**Hand-over note: CNC plasma table, 1500 size**

I visited a group of small fabrication and farm-repair shops. They cut brackets and gussets from plate by hand and want a CNC plasma cutting gantry table that cuts over water. We would sell about 60 a year, in the middle of the price range.

What they need:
- Stand nominally 1.5 m each way. With the gantry anywhere in its travel, everything stays inside a bay 2.0 m square and 1.65 m high.
- Cutting area over water at least 1,100 × 1,250 mm. Torch lift at least 130 mm.
- Plate up to 25 mm thick and 1,900 N in weight, lying 0.9 to 1.1 m above the floor.
- 10 m/min in both flat directions, 75 mm/s up and down. Cut parts true to 0.5 mm.
- It carries a standard machine torch with a 35 mm barrel. Torch and lead count as 3 kg; the lead is 16 mm across.
- It must find the top of the sheet before each cut. Tipped-up offcuts knock the torch, which must survive that and stop the job.
- Under 180 kg dry. Two people roll it aside between jobs, and it must stand firm when cutting.
- Sparks, grit and splashed water all day. Parts that the arc burns must be replaceable without tools.

It plugs into our existing cabinet, which stands apart: 48 V, 600 W, up to four stepper drivers, 24 V for sensors and a torch height controller. Motor leads use sealed M12 plugs.

We are a small machine builder with our own sheet-metal and machining shop. There is no money for dies or moulds at this volume, and we have no machine that can true up a whole frame in one piece.

The designer's answer:

## What the numbers ask for

- **Bed.** The plate weighs 1,900 N. Water 42 mm deep in a tray 1,260 × 1,454 mm adds 750 N, and tray, slats and runners about 490 N: 3,140 N in all.
- **Gantry.** I estimate 42 kg moving along the table, torch included. At 3 m/s² that takes 126 N; with 40 N allowed for seals and chains, about 170 N.
- **Carriage.** About 11.5 kg moves across, so 35 N plus drag.
- **Lift.** About 4.5 kg, so 58 N when accelerating upward.

Cutting puts no force on the torch. Stiffness, dirt and knocks decide more than strength does.

## Layout choices

| Question | Chosen | Rejected, and why |
|---|---|---|
| What moves lengthwise | The gantry | The bed: at least 1,100 mm long and moving as far again, it sweeps 2,200 mm in a 2,000 mm bay |
| Frame | Bolted aluminium slot profile | Welded steel tube: its rail seats need truing after welding, which we cannot do |
| Long drives | Rack and pinion | A 16 × 5 ball screw must turn at 2,000 rpm; with a 13 mm root over 1,450 mm and one end clamped it whirls near 1,170 |
| Gantry drive | One motor each side | One side only: 126 N × 0.77 m = 97 N m, or 890 N on guide blocks 109 mm apart |
| Gantry beam | Two, with rails 124 mm apart | One 80 mm beam with rails 40 mm apart: three times the block load from the overhanging torch |

## Stand and bed

The side beams are 40 × 80 mm and 1,500 mm long, of the same profile as the four legs. Four 40 × 40 mm cross beams lie under them, the end two on top of the legs. Knee braces and stretchers keep the stand square. Levelling castors roll it; lowered pads hold it still.

The tray is stainless, on three runners. Twenty-five slats drop into three combs at 50 mm pitch. The middle comb is drawn along to pinch them, which can bow them; they should still lift out by hand. Their tops are 1,013 mm above the floor and 2 mm above the tray's rim, so a sheet slides in from the front.

The inner cross beams are the soft spot. The middle runner carries about 5/8 of the bed load, and an inner beam two fifths of that, 785 N at mid-span. With I near 97,000 mm⁴ over 1,500 mm, the stress is 60 MPa but the sag is about 8 mm. Slats and plate stiffen this, and the height controller follows the sheet. That does not settle it: before release the inner beams must be made deeper, such as 40 × 80 mm on edge, or be propped by a middle row of legs.

## Keeping the pinion in a long rack

A rack screwed to sawn profile is not straight enough for a fixed pinion without backlash. So motor, belt and pinion sit on a plate that swings on a pivot, and a spring presses the pinion home. The pivot lies on the rack's pitch line, so drive thrust has no lever against the spring; only the teeth's separating force has.

- The spring gives 279 N at 42 mm from the pivot, which is 279 × 42 / 102 = 115 N at the pinion.
- The peak thrust of 235 N separates the teeth with 235 × tan 20° = 86 N.
- Counting the drive's own weight, the pinion rides out at about 290 N. A jam stalls the motor before that; a harder knock on the gantry makes the pinion skip, and the gantry must then be homed again before it cuts.

The three drives are alike. The side racks have their teeth downward and the cross rack has them to the rear, so grit does not settle in them.

## Force against need

A 24-tooth, module 1 pinion moves 75.4 mm a turn. A 3:1 belt makes that 25.1 mm per motor turn: 398 rpm at 10 m/min, and 0.13 mm per full step. Without the belt, two motors give 2 × 1.0 / 0.012 = 167 N even at standstill, no margin at all.

| Axis | Needed | Available | Limit |
|---|---|---|---|
| Gantry | 170 N | 380 N lasting | Belts, 81 N each |
| Carriage | about 60 N | 190 N lasting | Belt |
| Lift | 58 N | 250 N at 75 mm/s | Motor, 0.45 N m at 1,125 rpm |

The lift uses a Tr8 × 4 screw. At 38% efficiency it does not run back under load, so it needs no brake. All axes run on size 15 profile rails; a block rated at 11.4 kN sees a few hundred newtons.

## A torch that gets knocked

The torch clamp stands on a plate that floats 10 mm on two posts, pressed down by springs. When the nozzle touches the sheet, the plate rises and releases a microswitch. Touching down costs the weight of float and torch, about 35 N, plus about 12 N of spring, which may push thin sheet down a little.

For side knocks, the clamp's steel plate rests in V-grooves on three balls, held by two magnets. I expect it to tip at 15 to 30 N at the nozzle, to be tested. Tipping releases the same switch, which stops drives and arc; the grooves then find the balls again.

At the ends of cross travel, posts under the buffers stop the torch's axis 706 mm from the middle. Its barrel is then 6.5 mm from the side beam, and 2 mm if a crash squeezes the buffer by 4.5.

## Pieces and processes at 60 a year

| Pieces | Material | Process and what it asks |
|---|---|---|
| Beams, legs, stretchers, lifter body | Aluminium 6063-T6 | Sawn profile; slots take the nuts, so few holes |
| Side, carriage, drive and lifter plates | Aluminium 6061-T6, anodised | Laser-cut from 9.53 mm plate, then milled; mostly holes from one face |
| Corner plates, guards, tabs | Mild steel S235 | Laser-cut, folded where needed, painted |
| Tray | Stainless steel 304 | Folded channels and flat ends, TIG welded |
| Slats, combs | Mild steel S235, bare | Laser-cut; they carry the work current |
| Racks, pinion shafts | Steel C45 | Cut teeth |
| Bushes, thrust washers, sleeves | Phosphor bronze | Turned |

Bought: rails, ten blocks, four identical NEMA 23 steppers, belts, pulleys, bearings, castors, brackets, drag chains, sensors and drain valves.

## Cables

Motor and sensor plugs end on a panel behind one front leg. All motor and sensor cables go through the Y chain; those for the carriage go on through the X chain. Both chains keep a lane for the 16 mm torch lead. Earth leads bond tray, gantry, carriage and torch shelf, so that stray current need not pass the ball guides.

## Assembly and service

1. Bolt up the stand and lay in runners, tray, combs and slats.
2. Fit side rails, racks and blocks, then the corner plates with their buffers.
3. Build the gantry on its blocks. Run it end to end and only then tighten the far side beam, which takes its gauge from the gantry. This replaces machining the frame.
4. Fit the two gantry drives, built on the bench, then the carriage with lifter and holder, then the cross drive, chains and cables. Home each side on its own sensor to square the gantry.

Combs come off six studs once the slats are out. Hexagon nuts would need a spanner, so theirs are knurled and turn by hand. The comb's upright stands 14 mm from the stud, which leaves a nut of 12 mm radius 2 mm clear. Loosening a lock nut and backing off one set screw unloads a drive's spring.

## Check against the brief

| Target | Verdict |
|---|---|
| 1.5 m stand | Met: 1,500 × 1,540 mm |
| Bay 2.0 × 2.0 × 1.65 m | Met without the torch: about 1,740 × 1,812 × 1,498 mm, with chain loops, castors and motors; the height of the torch and its lead's loop is to be tested |
| Cut 1,100 × 1,250 mm | Met: 1,220 × 1,412 mm. The front 60 mm of travel lies past the tray and is for parking; a soft limit must keep the arc out |
| Lift 130 mm | Met: 150 mm |
| Plate 25 mm thick, 0.9 to 1.1 m high | Met: 47 mm under the gantry's lowest point, the screws of its chain tray; 1,013 mm high |
| Plate 1,900 N | Met for strength: 60 MPa in the inner beams, where 6063-T6 yields at 170; their 8 mm sag is open until they are stiffened |
| 10 m/min, 75 mm/s | Met by the force table |
| Parts true to 0.5 mm | To be tested; the steppers have no encoders |
| 35 mm torch, 3 kg | Met for fit and lifting force; its hold on the magnets while accelerating is to be tested |
| Find the sheet, survive knocks | To be tested; if thin sheet gives too much under the 47 N, springs must bear part of the torch's weight |
| Under 180 kg | Not shown: about 170 kg by estimate, and about 4 kg more with inner beams of 40 × 80 mm, too near the limit; the pieces' masses must be added up and the first machine weighed |
| Roll and stand firm | Rolling met: 500 kg castors under about 170 kg dry, with water let out first, as it stands 2 mm below the rim; firmness to be tested |
| Sparks, grit, water | To be tested: the rails have end wipers only, no covers; if grit gets past, covers must be added |
| Burnt parts without tools | To be tested for slats, as they are pinched; met for combs, whose six knurled nuts turn by hand. Whether these keep the middle comb's pinch has to be tested |
| Cabinet: 48 V, 600 W, four drivers, M12 plugs | Met: four motors on four M12 sockets; 114 W of mechanical power with all axes at full force, and at 1.5 A a phase the drivers can draw no more than 4 × 2 × 1.5 × 48 = 576 W. Sensors and switches run on the 24 V through a fifth socket |
| No dies or moulds | Met |
| Mid-range price | Not costed: bought parts and shop hours at 60 a year must be priced |

design.py (build123d, millimetres) builds the pieces and their assembly, and ends with product, the parts list, where each made piece names the folder of its shop programs. Part 1 of 4:

FILE: design.py
"""CNC plasma table, 1500 size: T-slot stand, water tray, twin-beam gantry, lifter and floating torch holder.

The machine's Y axis runs along x and its X axis along y. Torch, plasma source and control cabinet stand apart and are left out.
"""

import math
from collections import defaultdict
from functools import cache

from build123d import *


# Stock
PLATE = 9.53  # aluminium plate
CORNER_SHEET, THICK_SHEET, THIN_SHEET, TRAY_SHEET = 4.76, 3.04, 1.9, 1.21
PITCH = {2: 0.4, 3: 0.5, 4: 0.7, 5: 0.8, 6: 1, 8: 1.25, 12: 1.75}  # ISO coarse threads
CLEAR = {2: 2.3, 3: 3.4, 4: 4.5, 5: 5.5, 6: 6.6, 8: 9}  # clearance holes
SINK = {4: (8, 4), 5: (9.5, 5.5)}  # counterbores for cap screws: across, deep
LEAD_IN = 0.4
BUSH_PRESS = 0.05  # of bronze bushes in reamed holes

# Profiles: 40-series with slot 8, and 20-series with slot 6 for the lifter
CELL, CORNER_R, CORE_D, PROFILE_WALL = 40, 5, 6.8, 2.2
SLOT_W, SLOT_LIP, SLOT_DEEP = 8.2, 4.5, 12.2
SLOT_8 = [(SLOT_W / 2, 0), (SLOT_W / 2, SLOT_LIP), (7.2, SLOT_LIP), (7.2, PROFILE_WALL), (10.25, PROFILE_WALL), (10.25, 7.8), (5.85, SLOT_DEEP)]  # half a slot: across, deep
CORNER_VOID, VOID_R = 5.4, 1.5
MID_VOID = [(17.8, 7.5), (11.3, 7.5), (5.5, 13.3)]  # a quarter of the room between two cells
SMALL_CELL, SMALL_R, SMALL_CORE, SMALL_LIP = 20, 1.5, 4.2, 1.6
SLOT_6 = [(3.1, 0), (3.1, SMALL_LIP), (5.6, SMALL_LIP), (5.6, 3.6), (3.1, 6.1)]
SMALL_VOID, Z_LEG_VOID = [(8.4, 2.7), (5.6, 2.7), (2.2, 6.1)], 10
END_THREAD, SMALL_END_THREAD = 20, 14  # tapped depth in the cores

# Stand
LENGTH, WIDTH = 1500, 1540
CASTOR_H, FOOT_T, LEG_L = 128, 12, 770
LEG_TOP = CASTOR_H + FOOT_T + LEG_L
DECK = LEG_TOP + CELL  # top of the cross beams
END_X, SIDE_Y = (LENGTH - CELL) / 2, (WIDTH - CELL) / 2  # middles of the end cross beams and of the side beams
BEARER_X = 243
STRETCHER_Z = 416
BRACE_L, BRACE_ANGLE, BRACE_SEAT, BRACE_SINK = 500, 45, 5, 15  # over the tips
BRACKET, GUSSET, BRACKET_W, BRACKET_WALL, BRACKET_RIB = 40, 80, 36, 5, 3
STEM_D, STEM_L = 12, 15  # M12 castor stem
FOOT_SINK = 18
CASTOR_TURN = 35
CASTOR_WHEEL_D, CASTOR_WHEEL_W, CASTOR_TRAIL, CASTOR_PAD_X, CASTOR_W = 76, 34, 42, -20, 68
SHELF_Z = 765
NAME_W, NAME_H, NAME_TOP, NAME_SCREWS = 180, 80, DECK - 2, 134

# Corner plates, measured inward from the side of the stand and up from the leg's top
CORNER_BOTTOM, CORNER_TOP, CORNER_NECK, CORNER_WIDE = -124, 120, 43, 84
FRONT_EAR, REAR_EAR, EAR_LOW, EAR_KNEE, EAR_SLOPE = 64, 37, 70, 90, 26
FLANGE_W, FLANGE_TOP = 38, -4
CORNER_LEG_SCREW, FLANGE_SCREWS = -70, (-28, -70, -110)

# Bed
RUNNER_H, RUNNER_Y, RUNNER_ACCESS = 16, 700, 11
TRAY_X, TRAY_L, TRAY_H, TRAY_GAP = 30, 1260, 45, 3  # its middle lies ahead of the stand's; the side beams hold it across, with a gap at each
TRAY_W, TRAY_Z = WIDTH - 2 * CELL - 2 * TRAY_GAP, DECK + RUNNER_H
TRAY_TAB_Y, TRAY_TAB_W, TRAY_TAB_H, TRAY_STUDS = -600, 56, 30, 28  # under each end wall, for the earth lead and the work lead
DRAIN_AT, DRAIN_D, DRAIN_L, DRAIN_SPIGOT = (100, 600), 30, 16, 26  # within reach from each side
DRAIN_THREAD, DRAIN_PITCH = 20.955, 1.814  # G1/2, ISO 228
STOP_D, STOP_H = 24, 10
SLATS, SLAT_PITCH, SLAT_L, SLAT_H, SLAT_LIFT, SLAT_SLOT = 25, 50, 1420, 40, 6, 2.1
SLAT_NOTCH, SLAT_NOTCH_W = 4, (12, 2.5, 12)  # half laps over the combs; only the middle one locates the slat
COMB_L, COMB_H, COMB_FOOT, COMB_Y = 1230, 34, 26, 690  # the combs stand over the runners
COMB_STUDS, COMB_STUD_Y, COMB_SLIDE, COMB_SLOT = 850, 16, 6, 8  # the nuts' heads turn clear of the comb's upright
STUD_L, STUD_FLANGE, KNURLED_NUT = 12, 7.5, (12, 15, 24, 5)  # M6 weld stud; its nut: collar, high, head, and the head's height

# Size 15 profile rails and their blocks
RAIL_W, RAIL_WAIST, RAIL_PITCH, RAIL_SINK_D, RAIL_SINK = 15, 11, 60, 7.5, 5.3
BLOCK_H, BLOCK_GAP, BLOCK_W, BLOCK_L, BLOCK_STEEL, BLOCK_SEAL, BLOCK_HOLES, BLOCK_DEEP = 28, 4.3, 34, 61.4, 39.4, 3, 26, 5
RAIL_Z = DECK + 1.5 * CELL

# Racks and pinions
MODULE, TEETH, PRESSURE, BACKLASH = 1, 24, 20, 0.1
RACK_BAR, RACK_SCREWS, RACK_SINK, RACK_SHORT = 19.05, 10, 11.2, 4
RACK_Z = DECK + CELL / 2
MESH = RACK_BAR / 2 - MODULE + MODULE * TEETH / 2  # from the rack's middle to the pinion's axis

# Gantry; the side plate is measured forward from its rear edge and up from the Y rail
GANTRY_X = 50  # rear face of the beams, as the gantry stands
BEAM_L = WIDTH + 2 * BLOCK_H
BEAM_Z = (1094, 1218)
BEAM_FACE, BEAM_TOP = GANTRY_X + 2 * CELL, BEAM_Z[1] + CELL / 2
SIDE_L, SIDE_CROWN, SIDE_KNEE, SIDE_NOSE, SIDE_HEEL = 246, 117, 192, 60, 34
SIDE_LAND, SIDE_TAIL = 66, 21.5  # the edge that meets the rear buffer, and the one that passes over the rear corner plate
Y_BLOCKS = (100, 209)
Y_PINION = 234
WINDOW_X, WINDOW_W, WINDOW_H, WINDOW_Z = 89, 16, 26, 1136
SPARE_HOLES = [(196, 87), (196, 45)]
X_SENSOR_AT, X_BUFFER_AT = (115, 167), (113, 130)
SENSOR_D, SENSOR_TAIL, SENSOR_CAP, SENSOR_NUT, SENSOR_HOLE = 12, 3, 6, 4, 12.5  # M12 x 1 inductive sensors with an M8 socket
SENSOR_L = {"Y": 46, "X": 66}  # threaded barrels
SENSOR_GAP = 6  # left when a buffer touches; a crash at full speed and force squeezes the buffer 4.5
Y_SENSOR_Z, Y_SENSOR_OFF, SENSOR_BRACKET_X, SENSOR_BRACKET_W, SENSOR_FOOT, SENSOR_SCREWS = 10, 13, 232, 22, 57, (23, 50)  # bracket
BUFFER_D, BUFFER_L, BUFFER_PLATE, BUFFER_THREAD, BUFFER_OUT = 25, 20, 2, 6, 29
BUFFER_POST = 20  # under the X buffers: keeps the torch off the side beams, and the Z chain off the near plate

# NEMA 23 steppers
MOTOR_S, MOTOR_L, MOTOR_HOLES, MOTOR_PILOT, MOTOR_FLANGE = 56.4, 86, 47.14, 38.1, 5
MOTOR_SHAFT, MOTOR_SHAFT_L, MOTOR_FLAT, MOTOR_LEAD = 8, 25, 0.5, 79
MOTOR_BOSS, ELBOW_H, ELBOW_L = 4, 18, 24  # from the motor's side to its angled M12 plug; to that plug's lead, up and out

# Drive, three alike: u runs from the motor to the pinion, v toward the rack, w out from the rack's seat
BELT_PITCH, BELT_TEETH, BELT_W, SMALL_TEETH, LARGE_TEETH, BELT_CENTRES = 3, 80, 9, 20, 60, 56.76  # HTD 3M
PULLEY_W, PULLEY_FACE, PULLEY_FLANGE, PULLEY_HUB = 22.5, 10.3, 1.2, 7.5
PULLEY_L = PULLEY_FACE + 2 * PULLEY_FLANGE
MOUNT_W, MOUNT_EDGE = BLOCK_H, 33  # inner face and lower edge of the plate that carries the drive
THRUST_T, BUSH_D, BUSH_FLANGE, PIVOT_D, PIVOT_L, PIN_L, PIVOT_PLAY = 2.9, 11, 16, 8, 16, 12, 0.08
DISCS, DISC_D, DISC_BORE, DISC_T, DISC_FREE = 3, 16, 8.2, 0.6, 1.05  # DIN 2093 B; each is pressed 0.2, and they hold the plate on its bush with 290 N
DRIVE_T = 9  # faced, so that the plate swings free under the shoulder screws' heads
DRIVE_W = MOUNT_W + PLATE + THRUST_T
PIVOT, STOP_PIN, GUIDE_PIN, SWING, SWING_SPARE = (-102, 12), (-78, 44), (0, 40), 4, 1  # degrees out of mesh, and past it
DRIVE_HALF, NOSE_R, BELT_SLIDE, TAIL_W, GUIDE_EAR, GUIDE_EAR_TOP = 31, 12, 2, 16, 11, 56
GUARD_W, GUARD_REAR, GUARD_TOP, GUARD_H, GUARD_SLOT, GUARD_SCREWS = 20.2, -88, 26, 30, 17, (-45, 10)  # its floor lies between rack and belt
SPRING_U, SPRING_V, SPRING_D, SPRING_WIRE, SPRING_L, SPRING_FREE, SPRING_COILS = -144, 43.5, 13, 2.3, 24, 30, 5  # 279 N, which is 115 N at the pinion
CAP_T, CAP_SPIGOT, CAP_SEAT = 5, 4, 3
SPRING_BLOCK_V, SPRING_BLOCK_SIZE, SPRING_BLOCK_SCREWS, ADJUSTER_L = 88, (30, 12, 14), 20, 30  # the cap can go back 9.5, so the spring can be let off
BEARING_BORE, BEARING_D, BEARING_W, BEARING_RING = 10, 26, 8, 15.1  # 6000, clearance C3
BEARING_PRESS, JOURNAL_D, JOURNAL_ROOT, PULLEY_BORE = 0.01, BEARING_BORE + 0.004, 0.5, BEARING_BORE + 0.02  # the middles of M7, k5 and F7
HOUSING_W, HOUSING_L, HOUSING_D, HOUSING_LAND, HOUSING_FLANGE, HOUSING_FLANGE_T, HOUSING_PCD = 38, 30, 32, 22, 49, 4, 41
PINION_W, PINION_FACE, PINION_COLLAR, PINION_END, PINION_FLAT, PINION_FLAT_L, PINION_ROOT = 1.5, 17, 14, 71, 1, 8, 1
CLIP_GROOVE, CLIP_SLOT, SPACER_D, SPACER_PLAY = 9.6, 1.1, 13, 0.2  # DIN 471

# Carriage and lifter
CARRIAGE_Y = -27  # as the carriage stands
CARRIAGE_X = BEAM_FACE + BLOCK_H
CARRIAGE_W, CARRIAGE_LOW, CARRIAGE_HIGH, X_BLOCKS = 104, 1070, 1362, 63
SHELF_SCREWS, SHELF_ARM, SHELF_BACK = (-40, 0, 40), (40, 66), -122
Z_BODY_X, Z_BODY_LOW, Z_BODY_L, Z_BODY_SCREWS = CARRIAGE_X + PLATE, 1080, 270, (1156, 1330)
Z_RAIL_Y = 1.5 * SMALL_CELL
Z_CORES = [(SMALL_CELL / 2, -SMALL_CELL / 2), (SMALL_CELL / 2, SMALL_CELL / 2), (1.5 * SMALL_CELL, -Z_RAIL_Y), (1.5 * SMALL_CELL, Z_RAIL_Y)]
Z_END_L, Z_END_STEP, SCREW_X = 82, 9, 33
LEAD_D, LEAD, LEAD_OUT, LEAD_HOLE = 8, 4, 21, 18  # Tr8 x 4
Z_BEARING_D, Z_BEARING_W, Z_BEARING_RING = 22, 7, 12.5  # 608
Z_BEARING_SEAT = Z_BEARING_D - BEARING_PRESS
Z_BUFFER_D, Z_BUFFER_L, Z_BUFFER_STUD = 15, 10, 8
MOTOR_SPACER_D, MOTOR_SPACER_L = 9.53, 37  # from 3/8 inch bar
COUPLING_D, COUPLING_L = 20, 25
COLLAR_D, COLLAR_L, COLLAR_NOSE, COLLAR_SLIT, COLLAR_SCREW, COLLAR_SEAT = 18, 10, 11, 1, 6.3, 2.5
NUT_D, NUT_FLANGE, NUT_FLANGE_T, NUT_PCD = 10.2, 22, 3.5, 16
NUT_BLOCK_W, NUT_BLOCK_H, NUT_BLOCK_Z, NUT_BLOCK_SCREWS = 24, 16, 30, 12
SLIDE_X, SLIDE_Z = Z_BODY_X + 2 * SMALL_CELL + BLOCK_H, 1170  # as the slide stands
SLIDE_W, SLIDE_LOW, SLIDE_HIGH, SLIDE_EAR = 96, -25, 43, 21
CAM_W, CAM_RISE, CAM_ANGLE = 16, 3.5, 30  # the slide's tongue, which passes the home switch's roller 8 before it meets the buffer
HOME_PRESSED, HOME_SET, HOME_DROP = 14.35, 1, 21  # from the cam to the switch's screws, which slide so far each way, and lie so far under the tab's
TAB_Y, TAB_W, TAB_SCREWS = -MOTOR_HOLES / 2, 26, 14
FLOAT_SWITCH_Y, FLOAT_SWITCH_Z, SWITCH_BLOCK = -28.5, -16, (20, 10, 9.5)
SWITCH_PRESS, TRIP_L, TRIP_HOLE = 0.75, 30, 9  # a set screw holds the float switch in; it changes over at 0.5 and bottoms at 1

# Floating torch holder, measured from the torch's axis
TORCH_AHEAD, TORCH_D = 39, 35  # takes the standard 35 mm machine torch
TORCH_X = SLIDE_X + PLATE + TORCH_AHEAD
HOLDER_R, HOLDER_NECK, HOLDER_SCREWS, FLOAT_BACK = 36, 44, 17, 50
HOLDER_BORE, FLOAT_BORE = 46, 54  # room for the torch to tilt 12 degrees
POST_D, POST_Y, POST_L, POST_LOBE, FLOAT_TRAVEL = 8, 66, 75, 10, 10
POST_PRESS, POST_PLAY, POST_THREAD = 0.03, 0.03, 12  # in the shelf, and in the sleeves
SLEEVE_D, SLEEVE_GLUE, SLEEVE_FLANGE, SLEEVE_FLANGE_T = 12, 0.06, 16, 2
FLOAT_SPRING_D, FLOAT_SPRING_WIRE, FLOAT_SPRING_FREE, FLOAT_SPRING_COILS = 14.5, 1, 66, 8
FLOAT_SPRING_L = POST_L - 2 * PLATE - SLEEVE_FLANGE_T
# Two magnets hold the clamp's plate on three balls. It tips off at 2 to 4 N m, 15 to 30 N at the nozzle, and so lets the float switch go
BALL_D, BALL_X, BALL_Y, BALL_DEEP = 6, 33, 42, 4
MAGNET_D, MAGNET_T, MAGNET_Y, MAGNET_GAP, POCKET_PLAY = 20, 5, 40, 0.5, 0.1
BREAKAWAY_T, BREAKAWAY_BORE, BREAKAWAY_NOSE = CORNER_SHEET, 36, 20
CLAMP_R, CLAMP_H, CLAMP_LUG, CLAMP_LUG_W, CLAMP_SLIT, CLAMP_PCD, CLAMP_PINCH = 27, 36, 38, 24, 1.6, 45, 31

# Drag chains: pitch, height, width, wall, end piece's length, its screws' place and spacing; then links below, joints in the bend, links above
BIG_CHAIN, SMALL_CHAIN = (48, 36, 73, 7, 52, 40, 30), (20, 16, 27, 3, 24, 17, 12)
Y_LINKS = (22, 9, 9)
X_LINKS, Z_LINKS = (8, 7, 8), (4, 5, 10)
CHAIN_FLOOR = 4
Y_CHAIN_X, Y_CHAIN_Y, Y_CHAIN_Z = 675, -849, SHELF_Z + CELL / 2 + THIN_SHEET
X_CHAIN_X, X_CHAIN_Y = GANTRY_X - 44.5, CARRIAGE_Y - 14
Z_CHAIN_Y, Z_CHAIN_Z = -67.5, 1340
CHAIN_BRACKET_W, CHAIN_BRACKET_L, CHAIN_BRACKET_H, CHAIN_BRACKET_SCREWS = 56, 78, 28, 16
CHAIN_BRACKET_DROP = Y_CHAIN_Z - SHELF_Z
CHAIN_TRAY_L, CHAIN_TRAY_W, CHAIN_TRAY_SCREWS = 1360, 116, 5
X_TRAY_FROM, X_TRAY_TO, X_TRAY_W, X_TRAY_H, X_TRAY_SCREWS = -100, 720, 84, 42, 4

# The panel behind the near front leg, and the plugs
PANEL_H, PANEL_W, PANEL_FOOT, PANEL_REACH, PANEL_SCREWS, SOCKET_Z = 168, 72, 72, 60, 81, 812
SOCKETS, SOCKET_PITCH, SOCKET_OUT, SOCKET_HOLE, SOCKET_BACK, SOCKET_THREAD, SOCKET_FRONT = 4, 27, 22, 16.2, 14, 8, 19  # M12 bulkheads in M16 holes
BOX_OUT, BOX_L, BOX_W, BOX_H, BOX_EAR, BOX_SCREWS, BOX_PITCH = 55, 118, 28, 20, 6, 132, 16
PLUGS = {8: (10, 9, 26, 7), 12: (15, 12, 40, 9)}  # IEC 61076-2 by thread: the nut across and long, length overall, thread's length
EARTH_AT, CARRIAGE_EARTH, HOLDER_EARTH = 70, [(-46, 1283), (-46, 1250)], (-14, -44)  # the panel's studs each side of its middle, and the earth screws
BEAM_EARTH = (-680, -300)
LUG_W, LUG_T, LUG_L, LUG_TUBE, LUG_BORE, LUG_BARREL = 8.5, 1.7, 15.75, 4.8, 3.1, 7  # ring terminal, its length from the stud

# Cables, and their places in the chains: diameter, across, and toward the inside of the bend
MOTOR_CABLE, SENSOR_CABLE, EARTH_CABLE, TORCH_LEAD = 6.5, 4, 4, 16
TORCH_LANE = (TORCH_LEAD, -20, 0)
Y_LANES = [(MOTOR_CABLE, y, -2) for y in (-6, 3, 12, 21)] + [(SENSOR_CABLE, y, 6) for y in (-8, -2, 4, 10, 16)] + [(EARTH_CABLE, 22, 6), TORCH_LANE]
X_LANES = [(MOTOR_CABLE, 3, -2), (MOTOR_CABLE, -6, -2), (SENSOR_CABLE, 12, 6), (SENSOR_CABLE, 24, 6), (EARTH_CABLE, 18, 6), TORCH_LANE]
Z_LANES = [(SENSOR_CABLE, 2.2, 0), (EARTH_CABLE, -2.2, 0)]
GROMMET_T, GROMMET_LIP = 0.8, 1.5
CLIPS = {16: (12, 1.4, 5, 5.3, 16, 22), 13: (12, 1.4, 5, 5.3, 14.5, 20.5), 10: (10, 1.2, 4, 4.4, 13, 18)}  # P-clips by bundle: width, band, screw, hole, and from the bundle to the screw and to the legs' end
CLIP_BEND, CLIP_GAP = 1, 0.2

# Mini ball valve under each drain
VALVE_D = 20.955  # thread, major diameter
VALVE_BORE = 10  # bore
VALVE_L = 48  # length, end to end
VALVE_DEEP = 11  # depth of the female thread
VALVE_MALE = 10.5  # length of the male thread
VALVE_AF = 25  # both hexagons, across flats
VALVE_BALL = 14.0  # ball diameter
VALVE_STEM = 5  # stem diameter
VALVE_H = 30  # from the pipe's axis to the handle's top
VALVE_REACH = 26  # length of the T handle

# Subminiature microswitch
MICRO_L = 19.8  # case length
MICRO_H = 10.2  # case height
MICRO_T = 6.4  # case thickness
MICRO_BELOW = 2.9  # mounting holes above the case's foot
MICRO_PITCH = 9.5  # between the mounting holes
MICRO_HOLE = 2.35  # mounting hole
MICRO_PX = -2.5  # plunger from the middle, along x
MICRO_PD = 2  # plunger diameter
MICRO_TX = [-8, 0.8, 8]  # terminals along x
MICRO_TERM_W = 2.8  # terminal width
MICRO_TERM_L = 6.4  # terminal length
MICRO_TERM_T = 0.5  # terminal thickness
MICRO_FREE = 8.9  # actuator's top at rest, above the holes
LEVER_HINGE, LEVER_L, LEVER_W, LEVER_LIFT, LEVER_SWING = (-8.6, 7.6), 16, 3.6, 12.5, 10.5  # its slope at rest, and its travel in degrees
ROLLER_D, ROLLER_RISE = 4.8, 3.4
BOOT_L = 11  # the plug over the terminals

# Travel from the pose as drawn, from stop to stop. The cutting area, 1220 x 1410, lies over water. The front 60 of Y lie beyond the tray:
# the gantry homes and parks there, clear of the sheet, and the controller's soft limit keeps the arc out of them.
Y_RANGE = (BUFFER_L - LENGTH / 2 - GANTRY_X - SIDE_LAND, LENGTH / 2 - BUFFER_L - GANTRY_X - SIDE_L)
X_RANGE = tuple(s * ((BEAM_L - CARRIAGE_W) / 2 - BUFFER_POST - BUFFER_L) - CARRIAGE_Y for s in (-1, 1))
Z_STROKE = 150
Z_RANGE = tuple(Z_BODY_LOW + Z_BUFFER_L - SLIDE_Z - SLIDE_LOW + z for z in (0, Z_STROKE))

EX, EY, EZ = Vector(1, 0, 0), Vector(0, 1, 0), Vector(0, 0, 1)
UP, DOWN = (Align.CENTER, Align.CENTER, Align.MIN), (Align.CENTER, Align.CENTER, Align.MAX)
SIGNS = (-1, 1)


# Features that many pieces share


def spot(origin, z=EZ, x=None):
    """A place whose z axis points along z, and its x axis along x."""
    z = Vector(z)
    return Plane(origin=Vector(origin), z_dir=z, x_dir=Vector(x) if x else (EY if abs(z.X) > 0.5 else EX)).location


def row(count, pitch):
    return [(k - (count - 1) / 2) * pitch for k in range(count)]


def square(x, y, side):
    return [(x + a * side / 2, y + b * side / 2) for a in SIGNS for b in SIGNS]


def polar(radius, angles):
    return [(radius * math.cos(math.radians(a)), radius * math.sin(math.radians(a))) for a in angles]


def shifted(point, by):
    return point[0] + by[0], point[1] + by[1]


def outline(points, radius=0):
    """A polygon with rounded corners; a point's third number is a radius of its own."""
    face = Face(Wire.make_polygon([(p[0], p[1], 0) for p in points]))
    for p in points:
        if r := p[2] if len(p) > 2 else radius:
            face = face.fillet_2d(r, [min(face.vertices(), key=lambda v: math.dist(tuple(v)[:2], p[:2]))])
    return face if face.normal_at().Z > 0 else -face


def bore(points, d, depth=PLATE, top=PLATE):
    """Holes down from the height top; a point may be a Location instead."""
    with Locations(*[p if isinstance(p, Location) else Location((*p, top)) for p in points]):
        Cylinder(d / 2, depth, align=DOWN, mode=Mode.SUBTRACT)


def sunk(points, size, top=PLATE):
    bore(points, CLEAR[size], top, top)
    bore(points, *SINK[size], top)


def tapped(points, size, depth, top=PLATE):
    """Blind threads, drilled three pitches deeper."""
    bore(points, size, depth, top)
    bore(points, round(size - PITCH[size], 1), depth + 3 * PITCH[size], top)


def lead_in(points, d, top=PLATE):
    with Locations(*[p if isinstance(p, Location) else Location((*p, top)) for p in points]):
        Cone(d / 2, d / 2 + LEAD_IN, LEAD_IN, align=DOWN, mode=Mode.SUBTRACT)


def turned(points):
    """A solid of revolution about z from its section (r, z)."""
    with BuildPart(mode=Mode.PRIVATE) as piece:
        with BuildSketch(Plane.XZ):
            add(outline(points))
        revolve(axis=Axis.Z)
    return piece.part


def ring(inner, outer, low, high):
    return turned([(inner / 2, low), (outer / 2, low), (outer / 2, high), (inner / 2, high)])


def flange(start, end, height, t):
    """A flange folded up, inner radius t, from the edge start-end of a sheet that lies left of that edge; height is overall."""
    along = Vector(end) - Vector(start)
    with BuildPart(mode=Mode.PRIVATE) as piece:
        with BuildSketch(Plane(origin=end, x_dir=along.cross(EZ), z_dir=-along)):
            with BuildLine():
                RadiusArc((0, 0), (2 * t, 2 * t), -2 * t)
                Polyline((2 * t, 2 * t), (2 * t, height), (t, height), (t, 2 * t))
                RadiusArc((t, 2 * t), (0, t), t)
                Line((0, t), (0, 0))
            make_face()
        extrude(amount=along.length)
    return piece.part


def angle(length, foot, height, t):
    """A folded angle along x, its heel on that axis: the foot lies toward +y, the other leg stands up."""
    with BuildPart(mode=Mode.PRIVATE) as piece:
        with Locations((0, 2 * t, 0)):
            Box(length, foot - 2 * t, t, align=(Align.CENTER, Align.MIN, Align.MIN))
        add(flange((-length / 2, 2 * t), (length / 2, 2 * t), height, t))
    return piece.part


def in_leg(points, t):
    """Places for holes through the standing leg of an angle, from (x, z)."""
    return [spot((x, t, z), EY) for x, z in points]


# Profiles


def slots(half, places):
    """T-slots, each at (x, y, the direction that it opens to)."""
    with BuildSketch(mode=Mode.PRIVATE) as cut:
        with Locations(*[Location((x, y, 0), way) for x, y, way in places]):
            add(outline([(-d, a) for a, d in half] + [(-d, -a) for a, d in half[::-1]]))
    return cut.sketch


def void(quarter):
    half = quarter + [(-x, y) for x, y in quarter[::-1]]
    return outline(half + [(-x, -y) for x, y in half], 0.8)


@cache
def section(cells):
    """40 wide along x, and one or two cells along y."""
    middles, edge = row(cells, CELL), CELL / 2
    with BuildSketch(mode=Mode.PRIVATE) as flat:
        RectangleRounded(CELL, cells * CELL, CORNER_R)
        add(slots(SLOT_8, [(0, cells * edge, 90), (0, -cells * edge, 270)] + [(s * edge, y, 90 - 90 * s) for y in middles for s in SIGNS]), mode=Mode.SUBTRACT)
        with Locations(*[(0, y) for y in middles]):
            Circle(CORE_D / 2, mode=Mode.SUBTRACT)
        with GridLocations(CELL - 2 * PROFILE_WALL - CORNER_VOID, cells * CELL - 2 * PROFILE_WALL - CORNER_VOID, 2, 2):
            RectangleRounded(CORNER_VOID, CORNER_VOID, VOID_R, mode=Mode.SUBTRACT)
        if cells == 2:
            add(void(MID_VOID), mode=Mode.SUBTRACT)
    return flat.sketch


@cache
def runner_section():
    with BuildSketch(mode=Mode.PRIVATE) as flat:
        RectangleRounded(RUNNER_H, CELL, CORNER_R)
        add(slots(SLOT_8, [(RUNNER_H / 2, 0, 0)]), mode=Mode.SUBTRACT)
        with GridLocations(0, CELL - 2 * PROFILE_WALL - CORNER_VOID, 1, 2):
            RectangleRounded(RUNNER_H - 2 * PROFILE_WALL, CORNER_VOID, VOID_R, mode=Mode.SUBTRACT)
    return flat.sketch


@cache
def z_section():
    """A C of six 20 mm cells: its back on x = 0, open toward +x."""
    c, backs = SMALL_CELL, row(4, SMALL_CELL)
    places = [(0, y, 180) for y in backs] + [(c, y, 0) for y in backs[1:3]]
    for s in SIGNS:
        places += [(c / 2, 2 * s * c, 90 * s), (1.5 * c, 2 * s * c, 90 * s), (2 * c, s * Z_RAIL_Y, 0), (1.5 * c, s * c, -90 * s)]
    with BuildSketch(mode=Mode.PRIVATE) as flat:
        add(outline([(0, -2 * c), (2 * c, -2 * c), (2 * c, -c), (c, -c), (c, c), (2 * c, c), (2 * c, 2 * c), (0, 2 * c)], SMALL_R))
        add(slots(SLOT_6, places), mode=Mode.SUBTRACT)
        with Locations(*[(c / 2, y) for y in backs], *Z_CORES[2:]):
            Circle(SMALL_CORE / 2, mode=Mode.SUBTRACT)
        with Locations(*[(c / 2, y) for y in row(3, c)]):
            add(void(SMALL_VOID), mode=Mode.SUBTRACT)
        with Locations(*[(c, s * Z_RAIL_Y) for s in SIGNS]):
            Circle(Z_LEG_VOID / 2, mode=Mode.SUBTRACT)
    return flat.sketch


def bar(cells, length, tapped_ends=()):
    """A length of profile along z, about its middle."""
    with BuildPart() as piece:
        extrude(section(cells), amount=length / 2, both=True)
        for s in tapped_ends:
            bore([spot((0, y, s * length / 2), s * EZ) for y in row(cells, CELL)], 8, END_THREAD)
    return piece.part


def make_leg():
    return bar(2, LEG_L, [-1])


def make_side_beam():
    return bar(2, LENGTH, SIGNS)


def make_gantry_beam():
    return bar(2, BEAM_L, SIGNS)


def make_cross_beam():
    return bar(1, WIDTH)


def make_side_stretcher():
    return bar(1, LENGTH - 2 * CELL)


def make_end_stretcher():
    return bar(1, WIDTH - 4 * CELL)


def make_chain_shelf():
    return bar(1, LENGTH)


def brace_ends():
    """The middle of each mitre, with the direction into the brace."""
    c, n = math.cos(math.radians(BRACE_ANGLE)), math.sin(math.radians(BRACE_ANGLE))
    return [(Vector(0, 0, s * (BRACE_L - CELL) / 2), Vector(n, 0, -s * c)) for s in SIGNS]


def make_knee_brace():
    with BuildPart() as piece:
        extrude(section(1), amount=BRACE_L / 2, both=True)
        for at, inward in brace_ends():
            split(bisect_by=Plane(origin=at, z_dir=inward))
            bore([spot(at + inward * CELL, inward)], BRACE_SINK, CELL - BRACE_SEAT)
            bore([spot(at + inward * BRACE_SEAT, inward)], CLEAR[8], BRACE_SEAT)
    return piece.part


CROSS_X = (-END_X, -BEARER_X, BEARER_X, END_X)


def make_runner():
    with BuildPart() as piece:
        extrude(runner_section(), amount=LENGTH / 2, both=True)
        holes = [spot((RUNNER_H / 2, 0, z), EX) for z in CROSS_X]
        bore(holes, RUNNER_ACCESS, SLOT_DEEP)
        bore(holes, CLEAR[6], RUNNER_H)
    return piece.part


def make_z_body():
    with BuildPart() as piece:
        extrude(z_section(), amount=Z_BODY_L / 2, both=True)
        bore([spot((x, y, s * Z_BODY_L / 2), s * EZ) for x, y in Z_CORES for s in SIGNS], 5, SMALL_END_THREAD)
    return piece.part


# Stand


def make_foot_plate():
    with BuildPart() as piece:
        with BuildSketch():
            RectangleRounded(CELL, 2 * CELL, CORNER_R)
        extrude(amount=FOOT_T)
        bore([(0, 0)], STEM_D, FOOT_T, FOOT_T)
        with Locations(*[(0, y, FOOT_T) for y in row(2, CELL)]):
            CounterSinkHole(CLEAR[8] / 2, FOOT_SINK / 2, counter_sink_angle=90)
    return piece.part


CORNER_END_SCREWS = [(CELL / 2, RACK_Z - LEG_TOP), (CELL / 2, RAIL_Z - LEG_TOP)]
CORNER_SLOT_SCREWS = [(1.5 * CELL, CELL / 2), (CELL / 2, CELL / 2), (CELL / 2, CORNER_LEG_SCREW)]
CORNER_BUFFER = (-BUFFER_OUT, RAIL_Z - LEG_TOP)


def corner_plate(ear):
    """Its flange wraps round the leg, and its ear ends the gantry's travel. It lies with its inner face up."""
    t = CORNER_SHEET
    points = [(t, CORNER_BOTTOM, 0), (CORNER_NECK, CORNER_BOTTOM), (CORNER_WIDE, CELL - 2), (CORNER_NECK, CELL - 2), (CORNER_NECK, CORNER_TOP), (-ear, CORNER_TOP),
              (-ear, EAR_KNEE), (EAR_SLOPE - ear, EAR_LOW), (0, EAR_LOW), (0, FLANGE_TOP + 6, 0), (1.5 * t, FLANGE_TOP + 6, 1), (1.5 * t, FLANGE_TOP, 1), (t, FLANGE_TOP, 0)]
    with BuildPart() as piece:
        extrude(outline(points, 3), amount=t, dir=EZ)
        add(flange((t, FLANGE_TOP), (t, CORNER_BOTTOM), FLANGE_W + t, t))
        bore(CORNER_END_SCREWS + CORNER_SLOT_SCREWS, CLEAR[8], t, t)
        bore([CORNER_BUFFER], CLEAR[BUFFER_THREAD], t, t)
        bore([spot((0, y, t + CELL / 2), EX) for y in FLANGE_SCREWS], CLEAR[8], t)
    return piece.part


def other_hand(part):
    with BuildPart() as piece:
        add(part.mirror(Plane.YZ))
    return piece.part


def make_front_corner_far():
    return corner_plate(FRONT_EAR)


def make_front_corner_near():
    return other_hand(corner_plate(FRONT_EAR))


def make_rear_corner_near():
    return corner_plate(REAR_EAR)


def make_rear_corner_far():
    return other_hand(corner_plate(REAR_EAR))


def make_name_plate():
    with BuildPart() as piece:
        with BuildSketch():
            RectangleRounded(NAME_W, NAME_H, 3)
        extrude(amount=THIN_SHEET)
        bore([(x, NAME_H / 2 - (NAME_TOP - DECK + CELL / 2)) for x in row(2, NAME_SCREWS)], CLEAR[6], THIN_SHEET, THIN_SHEET)
    return piece.part


def make_socket_panel():
    """Bare zinc all over, for it is the star point of the earth leads."""
    t = THIN_SHEET
    with BuildPart() as piece:
        add(angle(PANEL_H, PANEL_FOOT, PANEL_W, t))
        bore([(x, PANEL_REACH) for x in row(2, PANEL_SCREWS)], CLEAR[6], t, t)
        bore(in_leg([(x, SOCKET_OUT) for x in row(SOCKETS, SOCKET_PITCH)], t), SOCKET_HOLE, t)
        bore(in_leg([(s * EARTH_AT, SOCKET_OUT) for s in SIGNS] + [(x, BOX_OUT) for x in row(2, BOX_SCREWS)], t), CLEAR[5], t)
    return piece.part


# Bed


TRAY_HALF = TRAY_L / 2 - THIN_SHEET
TRAY_STUD_HOLES = {size: (TRAY_TAB_Y + y, -TRAY_TAB_H / 2 - 2) for size, y in zip((8, 5), row(2, TRAY_STUDS))}


def make_tray_half():
    """A channel, open at both ends: it is TIG welded to the other half at x = 0, and to an end wall along its floor and up both sides."""
    t, y = TRAY_SHEET, TRAY_W / 2 - 2 * TRAY_SHEET
    with BuildPart() as piece:
        extrude(outline([(0, -y), (TRAY_HALF, -y), (TRAY_HALF, y), (0, y)]), amount=t, dir=EZ)
        for start, end in (((0, -y), (TRAY_HALF, -y)), ((TRAY_HALF, y), (0, y))):
            add(flange(start, end, TRAY_H, t))
        bore([DRAIN_AT], DRAIN_SPIGOT + 0.3, t, t)
    return piece.part


def make_tray_end():
    """It covers the whole end of a tray half, corners and all."""
    w, (left, right) = TRAY_W / 2, [TRAY_TAB_Y + y for y in row(2, TRAY_TAB_W)]
    with BuildPart() as piece:
        extrude(outline([(-w, 0, 1), (left, 0), (left, -TRAY_TAB_H), (right, -TRAY_TAB_H), (right, 0), (w, 0, 1), (w, TRAY_H, 1), (-w, TRAY_H, 1)], 4), amount=THIN_SHEET, dir=EZ)
        for size, at in TRAY_STUD_HOLES.items():
            bore([at], CLEAR[size], THIN_SHEET, THIN_SHEET)
    return piece.part


def make_drain_socket():
    with BuildPart() as piece:
        add(turned([(DRAIN_THREAD / 2, -DRAIN_L), (DRAIN_D / 2, -DRAIN_L), (DRAIN_D / 2, 0), (DRAIN_SPIGOT / 2, 0), (DRAIN_SPIGOT / 2, TRAY_SHEET), (DRAIN_THREAD / 2, TRAY_SHEET)]))
    return piece.part


def make_tray_stop():
    with BuildPart() as piece:
        Cylinder(STOP_D / 2, STOP_H, align=UP)
        chamfer(piece.edges().group_by(Axis.Z)[-1], 2)
        bore([(0, 0)], CLEAR[6], STOP_H, STOP_H)
    return piece.part


def make_slat_comb():
    """It wears like the slats, and comes off its studs. The middle one is drawn along in its slots, which pinches the slats and can bow them."""
    with BuildPart() as piece:
        add(angle(COMB_L, COMB_FOOT, COMB_H, THIN_SHEET))
        with Locations(*[(x, 0, SLAT_LIFT + SLAT_NOTCH) for x in row(SLATS, SLAT_PITCH)]):
            Box(SLAT_SLOT, COMB_FOOT, COMB_H, align=UP, mode=Mode.SUBTRACT)
        with BuildSketch():
            with Locations(*[(x, COMB_STUD_Y) for x in row(2, COMB_STUDS)]):
                SlotCenterToCenter(2 * COMB_SLIDE, COMB_SLOT)
        extrude(amount=THIN_SHEET, mode=Mode.SUBTRACT)
    return piece.part


def make_slat():
    with BuildPart() as piece:
        with BuildSketch():
            RectangleRounded(SLAT_L, SLAT_H, 2)
            for y, wide in zip(row(3, COMB_Y), SLAT_NOTCH_W):
                with Locations((y, -SLAT_H / 2)):
                    Rectangle(wide, 2 * SLAT_NOTCH, mode=Mode.SUBTRACT)
        extrude(amount=THIN_SHEET)
    return piece.part


# Racks and drives


def rack_gaps(length):
    return row(2 * int((length / 2 - 2 * MODULE) / (math.pi * MODULE)) + 1, math.pi * MODULE)


def rack_holes(length):
    return row(RACK_SCREWS, round(length / RACK_SCREWS, -1))


def rack(length):
    """Along x with its teeth toward -y and a gap at x = 0; it seats on z = 0."""
    slope, tip = math.tan(math.radians(PRESSURE)), -RACK_BAR / 2
    mouth, floor = math.pi * MODULE / 4 + MODULE * slope, math.pi * MODULE / 4 - 1.25 * MODULE * slope
    teeth = [(x + a, tip + b) for x in rack_gaps(length) for a, b in ((-mouth, 0), (-floor, 2.25 * MODULE), (floor, 2.25 * MODULE), (mouth, 0))]
    with BuildPart() as piece:
        extrude(outline([(-length / 2, tip), *teeth, (length / 2, tip), (length / 2, -tip), (-length / 2, -tip)]), amount=RACK_BAR, dir=EZ)
        with Locations(*[(x, 0, RACK_BAR) for x in rack_holes(length)]):
            CounterSinkHole(CLEAR[5] / 2, RACK_SINK / 2, RACK_BAR, 90)
    return piece.part


def make_y_rack():
    return rack(LENGTH - RACK_SHORT)


def make_x_rack():
    return rack(BEAM_L - RACK_SHORT)


def pinion_teeth():
    """Involute teeth, one of them on +x."""
    pitch_r = MODULE * TEETH / 2
    base, root, tip = pitch_r * math.cos(math.radians(PRESSURE)), pitch_r - 1.25 * MODULE, pitch_r + MODULE
    involute = lambda r: math.tan(a := math.acos(min(base / r, 1))) - a
    half = lambda r: math.degrees((math.pi * MODULE / 2 - BACKLASH) / (2 * pitch_r) + involute(pitch_r) - involute(r))
    radii = [root, base, (base + pitch_r) / 2, pitch_r, (pitch_r + tip) / 2, tip]
    return outline([polar(r, [360 * k / TEETH + s * half(r)])[0] for k in range(TEETH) for s in SIGNS for r in radii[::-s]])


def make_pinion_shaft():
    r, groove, top = JOURNAL_D / 2, HOUSING_W + HOUSING_L, PINION_W + PINION_FACE
    with BuildPart() as piece:
        with BuildSketch(Plane.XY.offset(PINION_W)):
            add(pinion_teeth())
        extrude(amount=PINION_FACE)
        hub = PINION_COLLAR / 2 + 2 * PINION_ROOT
        add(turned([(0, PINION_W), (hub, PINION_W), (hub, top), (PINION_COLLAR / 2, top, PINION_ROOT), (PINION_COLLAR / 2, PULLEY_W), (r, PULLEY_W, JOURNAL_ROOT), (r, groove),
                    (CLIP_GROOVE / 2, groove), (CLIP_GROOVE / 2, groove + CLIP_SLOT), (r, groove + CLIP_SLOT), (r, PINION_END - LEAD_IN), (r - LEAD_IN, PINION_END), (0, PINION_END)]))
        with Locations((r - PINION_FLAT, 0, PULLEY_W + PULLEY_L / 2)):  # flat for the pulley's set screw
            Box(r, 2 * r, PINION_FLAT_L, align=(Align.MIN, Align.CENTER, Align.CENTER), mode=Mode.SUBTRACT)
    return piece.part


def make_pulley_spacer():
    with BuildPart() as piece:
        add(ring(BEARING_BORE + 0.2, SPACER_D, 0, HOUSING_W - PULLEY_W - PULLEY_L - SPACER_PLAY))
    return piece.part


def make_bearing_spacer():
    """It backs the first inner ring while the shaft is pressed in, so that no load goes through the balls."""
    with BuildPart() as piece:
        add(ring(BEARING_BORE + 0.2, SPACER_D, 0, HOUSING_L - 2 * BEARING_W))
    return piece.part


HOUSING_HOLES = polar(HOUSING_PCD / 2, (0, 120, 240))
HOUSING_SEAT = DRIVE_W + DRIVE_T - HOUSING_W


def make_bearing_housing():
    r, seat, land, c = HOUSING_D / 2 - 0.02, (BEARING_D - BEARING_PRESS) / 2, HOUSING_LAND / 2, LEAD_IN
    top = HOUSING_SEAT + HOUSING_FLANGE_T
    with BuildPart() as piece:
        add(turned([(seat + c, 0), (r - c, 0), (r, c), (r, HOUSING_SEAT), (HOUSING_FLANGE / 2, HOUSING_SEAT), (HOUSING_FLANGE / 2, top), (HOUSING_D / 2, top), (HOUSING_D / 2, HOUSING_L - c),
                    (HOUSING_D / 2 - c, HOUSING_L), (seat + c, HOUSING_L), (seat, HOUSING_L - c), (seat, HOUSING_L - BEARING_W), (land, HOUSING_L - BEARING_W), (land, BEARING_W), (seat, BEARING_W), (seat, c)]))
        bore(HOUSING_HOLES, CLEAR[4], HOUSING_FLANGE_T, top)
    return piece.part


MOTOR_SCREWS = square(-BELT_CENTRES, 0, MOTOR_HOLES)


def make_drive_plate():
    """It swings about the pivot, held flat there, at the stop pin and at the guide pin over the pinion; the motor slides in its slots to tension the belt."""
    h, back, tail = DRIVE_HALF, -BELT_CENTRES - MOTOR_S / 2, SPRING_U - TAIL_W / 2
    crown = STOP_PIN[1] + 11
    with BuildPart() as piece:
        with BuildSketch() as flat:
            add(outline([(h, -h, NOSE_R), (h, h, NOSE_R), (GUIDE_EAR, h), (GUIDE_EAR, GUIDE_EAR_TOP), (-GUIDE_EAR, GUIDE_EAR_TOP), (-GUIDE_EAR, h), (STOP_PIN[0] + 18, h), (STOP_PIN[0] + 8, crown),
                         (STOP_PIN[0] - 14, crown), (STOP_PIN[0] - 26, SPRING_V), (tail, SPRING_V, 3), (tail, SPRING_V - TAIL_W - 4), (PIVOT[0] - 6, -8), (back - 6, -h)], 7))
            with Locations((-BELT_CENTRES, 0)):
                SlotCenterToCenter(2 * BELT_SLIDE, MOTOR_PILOT + 0.2, mode=Mode.SUBTRACT)
            with Locations(*MOTOR_SCREWS):
                SlotCenterToCenter(2 * BELT_SLIDE, CLEAR[5], mode=Mode.SUBTRACT)
            for pin, play, spare in ((STOP_PIN, 0.2, -0.2), (GUIDE_PIN, 0.6, 0)):  # they let the spring press the pinion home; the first ends the swing
                slide = EZ.cross(Vector(pin) - Vector(PIVOT)) * math.radians(1)
                with Locations(Vector(pin) + slide * (SWING - SWING_SPARE) / 2):
                    SlotCenterToCenter(slide.length * (SWING + SWING_SPARE) + spare, PIVOT_D + play, rotation=math.degrees(math.atan2(slide.Y, slide.X)), mode=Mode.SUBTRACT)
        extrude(flat.sketch, amount=DRIVE_T, dir=EZ)
        for at, d in (((0, 0), HOUSING_D), (PIVOT, BUSH_D)):
            bore([at], d)
            lead_in([at, spot((*at, 0), -EZ)], d, DRIVE_T)
        bore(HOUSING_HOLES, 4)
        tapped([spot((SPRING_U, SPRING_V, DRIVE_T / 2), EY)] + [spot((u, -h, DRIVE_T / 2), -EY) for u in GUARD_SCREWS], 4, 10)
    return piece.part


def make_belt_guard():
    """With the drive plate for a lid, it shuts the belt in; it slides on from below, astride the pinion's neck."""
    t, r = TRAY_SHEET, GUARD_SLOT / 2
    left, right, low = GUARD_REAR + t, DRIVE_HALF + 0.5 - t, t - DRIVE_HALF
    with BuildPart() as piece:
        with BuildSketch() as flat:
            add(outline([(left, low), (right, low), (right, GUARD_TOP), (left, GUARD_TOP)]))
            with Locations((0, GUARD_TOP)):
                SlotCenterToCenter(2 * GUARD_TOP, 2 * r, rotation=90, mode=Mode.SUBTRACT)
        extrude(flat.sketch, amount=t, dir=EZ)
        add(flange((left + t, low), (right - t, low), GUARD_H, t))
        for start, end in (((right, low + t), (right, GUARD_TOP)), ((left, GUARD_TOP), (left, low + t))):
            add(flange(start, end, DRIVE_W - GUARD_W - 0.5, t))
        bore([spot((u, -DRIVE_HALF, DRIVE_W + DRIVE_T / 2 - GUARD_W), EY) for u in GUARD_SCREWS], CLEAR[4], t)
    return piece.part


def make_belt_guard_far():
    return other_hand(make_belt_guard())


def make_pivot_bush():
    r, out, top = (PIVOT_D + PIVOT_PLAY) / 2, (BUSH_D + BUSH_PRESS) / 2, THRUST_T + DRIVE_T - 0.2
    with BuildPart() as piece:
        add(turned([(r, 0), (BUSH_FLANGE / 2, 0), (BUSH_FLANGE / 2, THRUST_T), (out, THRUST_T), (out, top - LEAD_IN), (out - LEAD_IN, top), (r + LEAD_IN, top), (r, top - LEAD_IN)]))
    return piece.part


def make_thrust_washer():
    with BuildPart() as piece:
        add(ring(PIVOT_D + 0.2, BUSH_FLANGE, 0, THRUST_T))
    return piece.part


def make_mesh_spring():
    with BuildPart() as piece:
        add(ring(SPRING_D - 2 * SPRING_WIRE, SPRING_D, 0, SPRING_L))
    return piece.part


def make_spring_cap():
    spigot = SPRING_D / 2 - SPRING_WIRE - 0.2
    with BuildPart() as piece:
        add(turned([(0, -CAP_SPIGOT), (spigot - LEAD_IN, -CAP_SPIGOT), (spigot, LEAD_IN - CAP_SPIGOT), (spigot, 0), (SPRING_D / 2, 0), (SPRING_D / 2, CAP_T), (0, CAP_T)]))
        bore([(0, 0)], 6.2, CAP_SEAT, CAP_T)
    return piece.part


SPRING_HEIGHT = THRUST_T + DRIVE_T / 2  # of the spring's axis over the mounting plate


def make_spring_block():
    long, wide, high = SPRING_BLOCK_SIZE
    with BuildPart() as piece:
        with BuildSketch():
            RectangleRounded(long, wide, 2)
        extrude(amount=high)
        bore([(x, 0) for x in row(2, SPRING_BLOCK_SCREWS)], CLEAR[4], high, high)
        bore([spot((0, wide / 2, SPRING_HEIGHT), EY)], 6, wide)
    return piece.part


MOUNT_LOBE = [(PIVOT[0] + 11, MOUNT_EDGE), (PIVOT[0] + 11, PIVOT[1] - 16), (PIVOT[0] - 30, PIVOT[1] - 16)]
SPRING_BLOCK_HOLES = [(SPRING_U + u, SPRING_BLOCK_V) for u in row(2, SPRING_BLOCK_SCREWS)]


# Gantry


def chain_height(size, links):
    """Between the middles of a drag chain's two runs."""
    return size[0] / math.tan(math.radians(90 / links[1]))


Y_DRIVE = (Y_PINION, RACK_Z - MESH - RAIL_Z)
Y_CHAIN_END = Y_CHAIN_X - (Y_LINKS[0] - Y_LINKS[2]) * BIG_CHAIN[0] + BIG_CHAIN[5]
Y_CHAIN_TOP = Y_CHAIN_Z + chain_height(BIG_CHAIN, Y_LINKS)
BEAM_SCREWS = [(x, z - RAIL_Z) for x in (CELL / 2, 1.5 * CELL) for z in BEAM_Z]
SENSOR_BRACKET_HOLES = [(SENSOR_BRACKET_X - x, Y_SENSOR_Z) for x in SENSOR_SCREWS]


def make_side_plate_left():
    top = BEAM_TOP - RAIL_Z
    points = [(0, top), (0, SIDE_HEEL), (SIDE_TAIL, SIDE_TAIL), (SIDE_LAND, SIDE_TAIL), (SIDE_LAND, -SIDE_HEEL), *[shifted(p, Y_DRIVE) for p in MOUNT_LOBE[::-1]], (SIDE_L, Y_DRIVE[1] + MOUNT_EDGE), (SIDE_L, SIDE_NOSE), (SIDE_CROWN, SIDE_KNEE), (SIDE_CROWN, top)]
    with BuildPart() as piece:
        with BuildSketch() as flat:
            add(outline(points, 5))
            with Locations(*[(WINDOW_X, z - RAIL_Z) for z in (*BEAM_Z, WINDOW_Z)]):
                RectangleRounded(WINDOW_W, WINDOW_H, 3, mode=Mode.SUBTRACT)
        extrude(flat.sketch, amount=PLATE, dir=EZ)
        sunk([p for x in Y_BLOCKS for p in square(x, 0, BLOCK_HOLES)], 4)
        bore(BEAM_SCREWS, CLEAR[8])
        bore([(x, z + (CELL if z < top - CELL else -CELL)) for x, z in BEAM_SCREWS], 8)  # for the corner brackets
        bore([X_SENSOR_AT], SENSOR_HOLE)
        bore(SPARE_HOLES, CLEAR[5])
        bore([X_BUFFER_AT], CLEAR[BUFFER_THREAD])
        bore([shifted(p, Y_DRIVE) for p in (PIVOT, STOP_PIN, GUIDE_PIN)], 6)
        bore([shifted(p, Y_DRIVE) for p in SPRING_BLOCK_HOLES] + SENSOR_BRACKET_HOLES, 4)
        bore([(Y_CHAIN_END - GANTRY_X + x, Y_CHAIN_TOP - CHAIN_BRACKET_DROP - RAIL_Z) for x in row(3, CHAIN_BRACKET_SCREWS)], 5)
    return piece.part


def make_side_plate_right():
    return other_hand(make_side_plate_left())


def make_buffer_post():
    with BuildPart() as piece:
        add(ring(CLEAR[BUFFER_THREAD], STOP_D, 0, BUFFER_POST))
    return piece.part

def make_sensor_bracket():
    with BuildPart() as piece:
        add(angle(SENSOR_BRACKET_W, SENSOR_FOOT, 2 * Y_SENSOR_OFF, THIN_SHEET))
        bore([(z - Y_SENSOR_Z, SENSOR_BRACKET_X - x) for x, z in SENSOR_BRACKET_HOLES], CLEAR[4], THIN_SHEET, THIN_SHEET)
        bore(in_leg([(0, Y_SENSOR_OFF + THIN_SHEET)], THIN_SHEET), SENSOR_HOLE, THIN_SHEET)
    return piece.part


CHAIN_BRACKET_FACES = (-WIDTH / 2 - CELL, -BEAM_L / 2 - PLATE)  # of the shelf and of the side plate


def make_chain_bracket():
    t, middle = THICK_SHEET, sum(CHAIN_BRACKET_FACES) / 2 - Y_CHAIN_Y
    with BuildPart() as piece:
        add(angle(CHAIN_BRACKET_W, CHAIN_BRACKET_L, CHAIN_BRACKET_H, t))
        with BuildSketch():
            with Locations(*[(0, middle + y) for y in row(2, BIG_CHAIN[6])]):
                SlotCenterToCenter(4, CLEAR[5], rotation=90)
        extrude(amount=t, mode=Mode.SUBTRACT)
        bore(in_leg([(x, CHAIN_BRACKET_DROP) for x in row(3, CHAIN_BRACKET_SCREWS)], t), CLEAR[5], t)
    return piece.part


CHAIN_TRAY_HOLES = row(CHAIN_TRAY_SCREWS, (CHAIN_TRAY_L - CELL) / (CHAIN_TRAY_SCREWS - 1))
X_TRAY_HOLES = row(X_TRAY_SCREWS, (X_TRAY_TO - X_TRAY_FROM - 2 * CELL) / (X_TRAY_SCREWS - 1))
X_CHAIN_TOP = BEAM_TOP + MOUNT_W + PLATE
X_CHAIN_Z = X_CHAIN_TOP - chain_height(BIG_CHAIN, X_LINKS)
X_TRAY_MIDDLE = (X_TRAY_FROM + X_TRAY_TO) / 2


def make_y_chain_tray():
    with BuildPart() as piece:
        with BuildSketch():
            RectangleRounded(CHAIN_TRAY_L, CHAIN_TRAY_W, 4)
        extrude(amount=THIN_SHEET)
        bore([(x, CHAIN_TRAY_W / 2 - CELL / 2 + 2) for x in CHAIN_TRAY_HOLES], CLEAR[6], THIN_SHEET, THIN_SHEET)
    return piece.part


def make_x_chain_tray():
    t = THIN_SHEET
    with BuildPart() as piece:
        add(angle(X_TRAY_TO - X_TRAY_FROM, X_TRAY_W, X_TRAY_H, t))
        bore([(X_CHAIN_Y - BIG_CHAIN[5] - X_TRAY_MIDDLE, GANTRY_X - X_CHAIN_X + y) for y in row(2, BIG_CHAIN[6])], CLEAR[5], t, t)
        bore(in_leg([(x, BEAM_Z[0] - X_CHAIN_Z + t) for x in X_TRAY_HOLES], t), CLEAR[6], t)
    return piece.part


# Carriage and lifter

X_PINION_X = GANTRY_X + 1.5 * CELL - MESH
SHELF_EDGE = CARRIAGE_X - X_PINION_X
SHELF_MIDDLE = BEAM_TOP + MOUNT_W + PLATE / 2
Z_CHAIN_SCREW_Z = Z_CHAIN_Z - SMALL_CHAIN[5]
Z_TAB_HOLES = [(8 - CARRIAGE_W / 2, Z_CHAIN_SCREW_Z + z) for z in row(2, TAB_SCREWS)]
SHELF_CHAIN_HOLES = [(CARRIAGE_Y - X_CHAIN_Y + BIG_CHAIN[5], X_CHAIN_X - X_PINION_X + v) for v in row(2, BIG_CHAIN[6])]


def make_carriage_plate():
    low = lambda points: [(y, z - CARRIAGE_LOW) for y, z in points]
    with BuildPart() as piece:
        with BuildSketch():
            RectangleRounded(CARRIAGE_W, CARRIAGE_HIGH - CARRIAGE_LOW, 5, align=(Align.CENTER, Align.MIN))
        extrude(amount=PLATE)
        sunk(low([p for y in row(2, X_BLOCKS) for z in BEAM_Z for p in square(y, z, BLOCK_HOLES)]), 4)
        sunk(low([(y, SHELF_MIDDLE) for y in SHELF_SCREWS]), 4)
        bore(low([(s * Z_RAIL_Y, z) for s in SIGNS for z in Z_BODY_SCREWS]), CLEAR[5])
        bore(low(Z_TAB_HOLES), 4)
        bore(low(CARRIAGE_EARTH), 5)
    return piece.part


def make_drive_shelf():
    """It carries the X drive behind the carriage plate; its arm takes the X chain's end."""
    tail, rim = SPRING_U - SPRING_BLOCK_SIZE[0] / 2 - 3, SPRING_BLOCK_V + 10
    points = [(SHELF_ARM[1], SHELF_EDGE), (PIVOT[0] + 20, SHELF_EDGE), (SPRING_U + 24, rim), (tail, rim), (tail, SPRING_V), *MOUNT_LOBE[::-1],
              (SHELF_ARM[0], MOUNT_EDGE), (SHELF_ARM[0], SHELF_BACK), (SHELF_ARM[1], SHELF_BACK)]
    with BuildPart() as piece:
        extrude(outline(points, 7), amount=PLATE, dir=EZ)
        bore([PIVOT, STOP_PIN, GUIDE_PIN], 6)
        bore(SPRING_BLOCK_HOLES, 4)
        bore(SHELF_CHAIN_HOLES, 5)
        tapped([spot((u, SHELF_EDGE, PLATE / 2), EY) for u in SHELF_SCREWS], 4, 12)
    return piece.part


Z_TAB_X, Z_BUFFER_X = SLIDE_X - Z_BODY_X, SLIDE_X - Z_BODY_X + PLATE / 2


def z_end_plate(front):
    """The bearing's seat is in its upper face; front: the corners of its front edge."""
    with BuildPart() as piece:
        extrude(outline([(0, 2 * SMALL_CELL), (0, -2 * SMALL_CELL), *front], 3), amount=PLATE, dir=EZ)
        bore([(SCREW_X, 0)], LEAD_HOLE)
        bore([(SCREW_X, 0)], Z_BEARING_SEAT, Z_BEARING_W)
        lead_in([(SCREW_X, 0)], Z_BEARING_SEAT)
        bore(Z_CORES, CLEAR[5])
        bore([(Z_BUFFER_X, 0)], 4)
    return piece.part


def make_z_bottom_plate():
    return z_end_plate([(Z_END_L, 2 * s * SMALL_CELL) for s in SIGNS])


def make_z_top_plate():
    """It goes on with the seat downward; the switch tab sits in its step."""
    plate = z_end_plate([(Z_END_L, -2 * SMALL_CELL), (Z_END_L, Z_END_STEP), (Z_TAB_X, Z_END_STEP, 1.5), (Z_TAB_X, 2 * SMALL_CELL)])
    with BuildPart() as piece:
        add(plate)
        bore(square(SCREW_X, 0, MOTOR_HOLES), 5)
        tapped([spot((Z_TAB_X, y - TAB_Y, PLATE / 2), EX) for y in row(2, TAB_SCREWS)], 4, 8)
    return piece.part


def make_motor_spacer():
    with BuildPart() as piece:
        add(ring(5.3, MOTOR_SPACER_D, 0, MOTOR_SPACER_L))
    return piece.part


Z_TOP = Z_BODY_LOW + Z_BODY_L
HOME_Y, HOME_Z = -CAM_W / 2 - HOME_PRESSED, Z_TOP + PLATE / 2 - HOME_DROP
CAM_TOP = Z_TOP - Z_BUFFER_L - SLIDE_Z - Z_RANGE[1]


def make_switch_tab():
    """The home switch is set to the slide's cam in its slots."""
    low = -HOME_DROP - MICRO_L / 2
    with BuildPart() as piece:
        with BuildSketch() as flat:
            add(outline([(-TAB_W / 2, 6), (-TAB_W / 2, low), (TAB_W / 2, low), (TAB_W / 2, 6)], 2))
            with Locations(*[(HOME_Y - TAB_Y, z - HOME_DROP) for z in row(2, MICRO_PITCH)]):
                SlotCenterToCenter(2 * HOME_SET, CLEAR[2], mode=Mode.SUBTRACT)
        extrude(flat.sketch, amount=THIN_SHEET, dir=EZ)
        bore([(x, 0) for x in row(2, TAB_SCREWS)], CLEAR[4], THIN_SHEET, THIN_SHEET)
    return piece.part
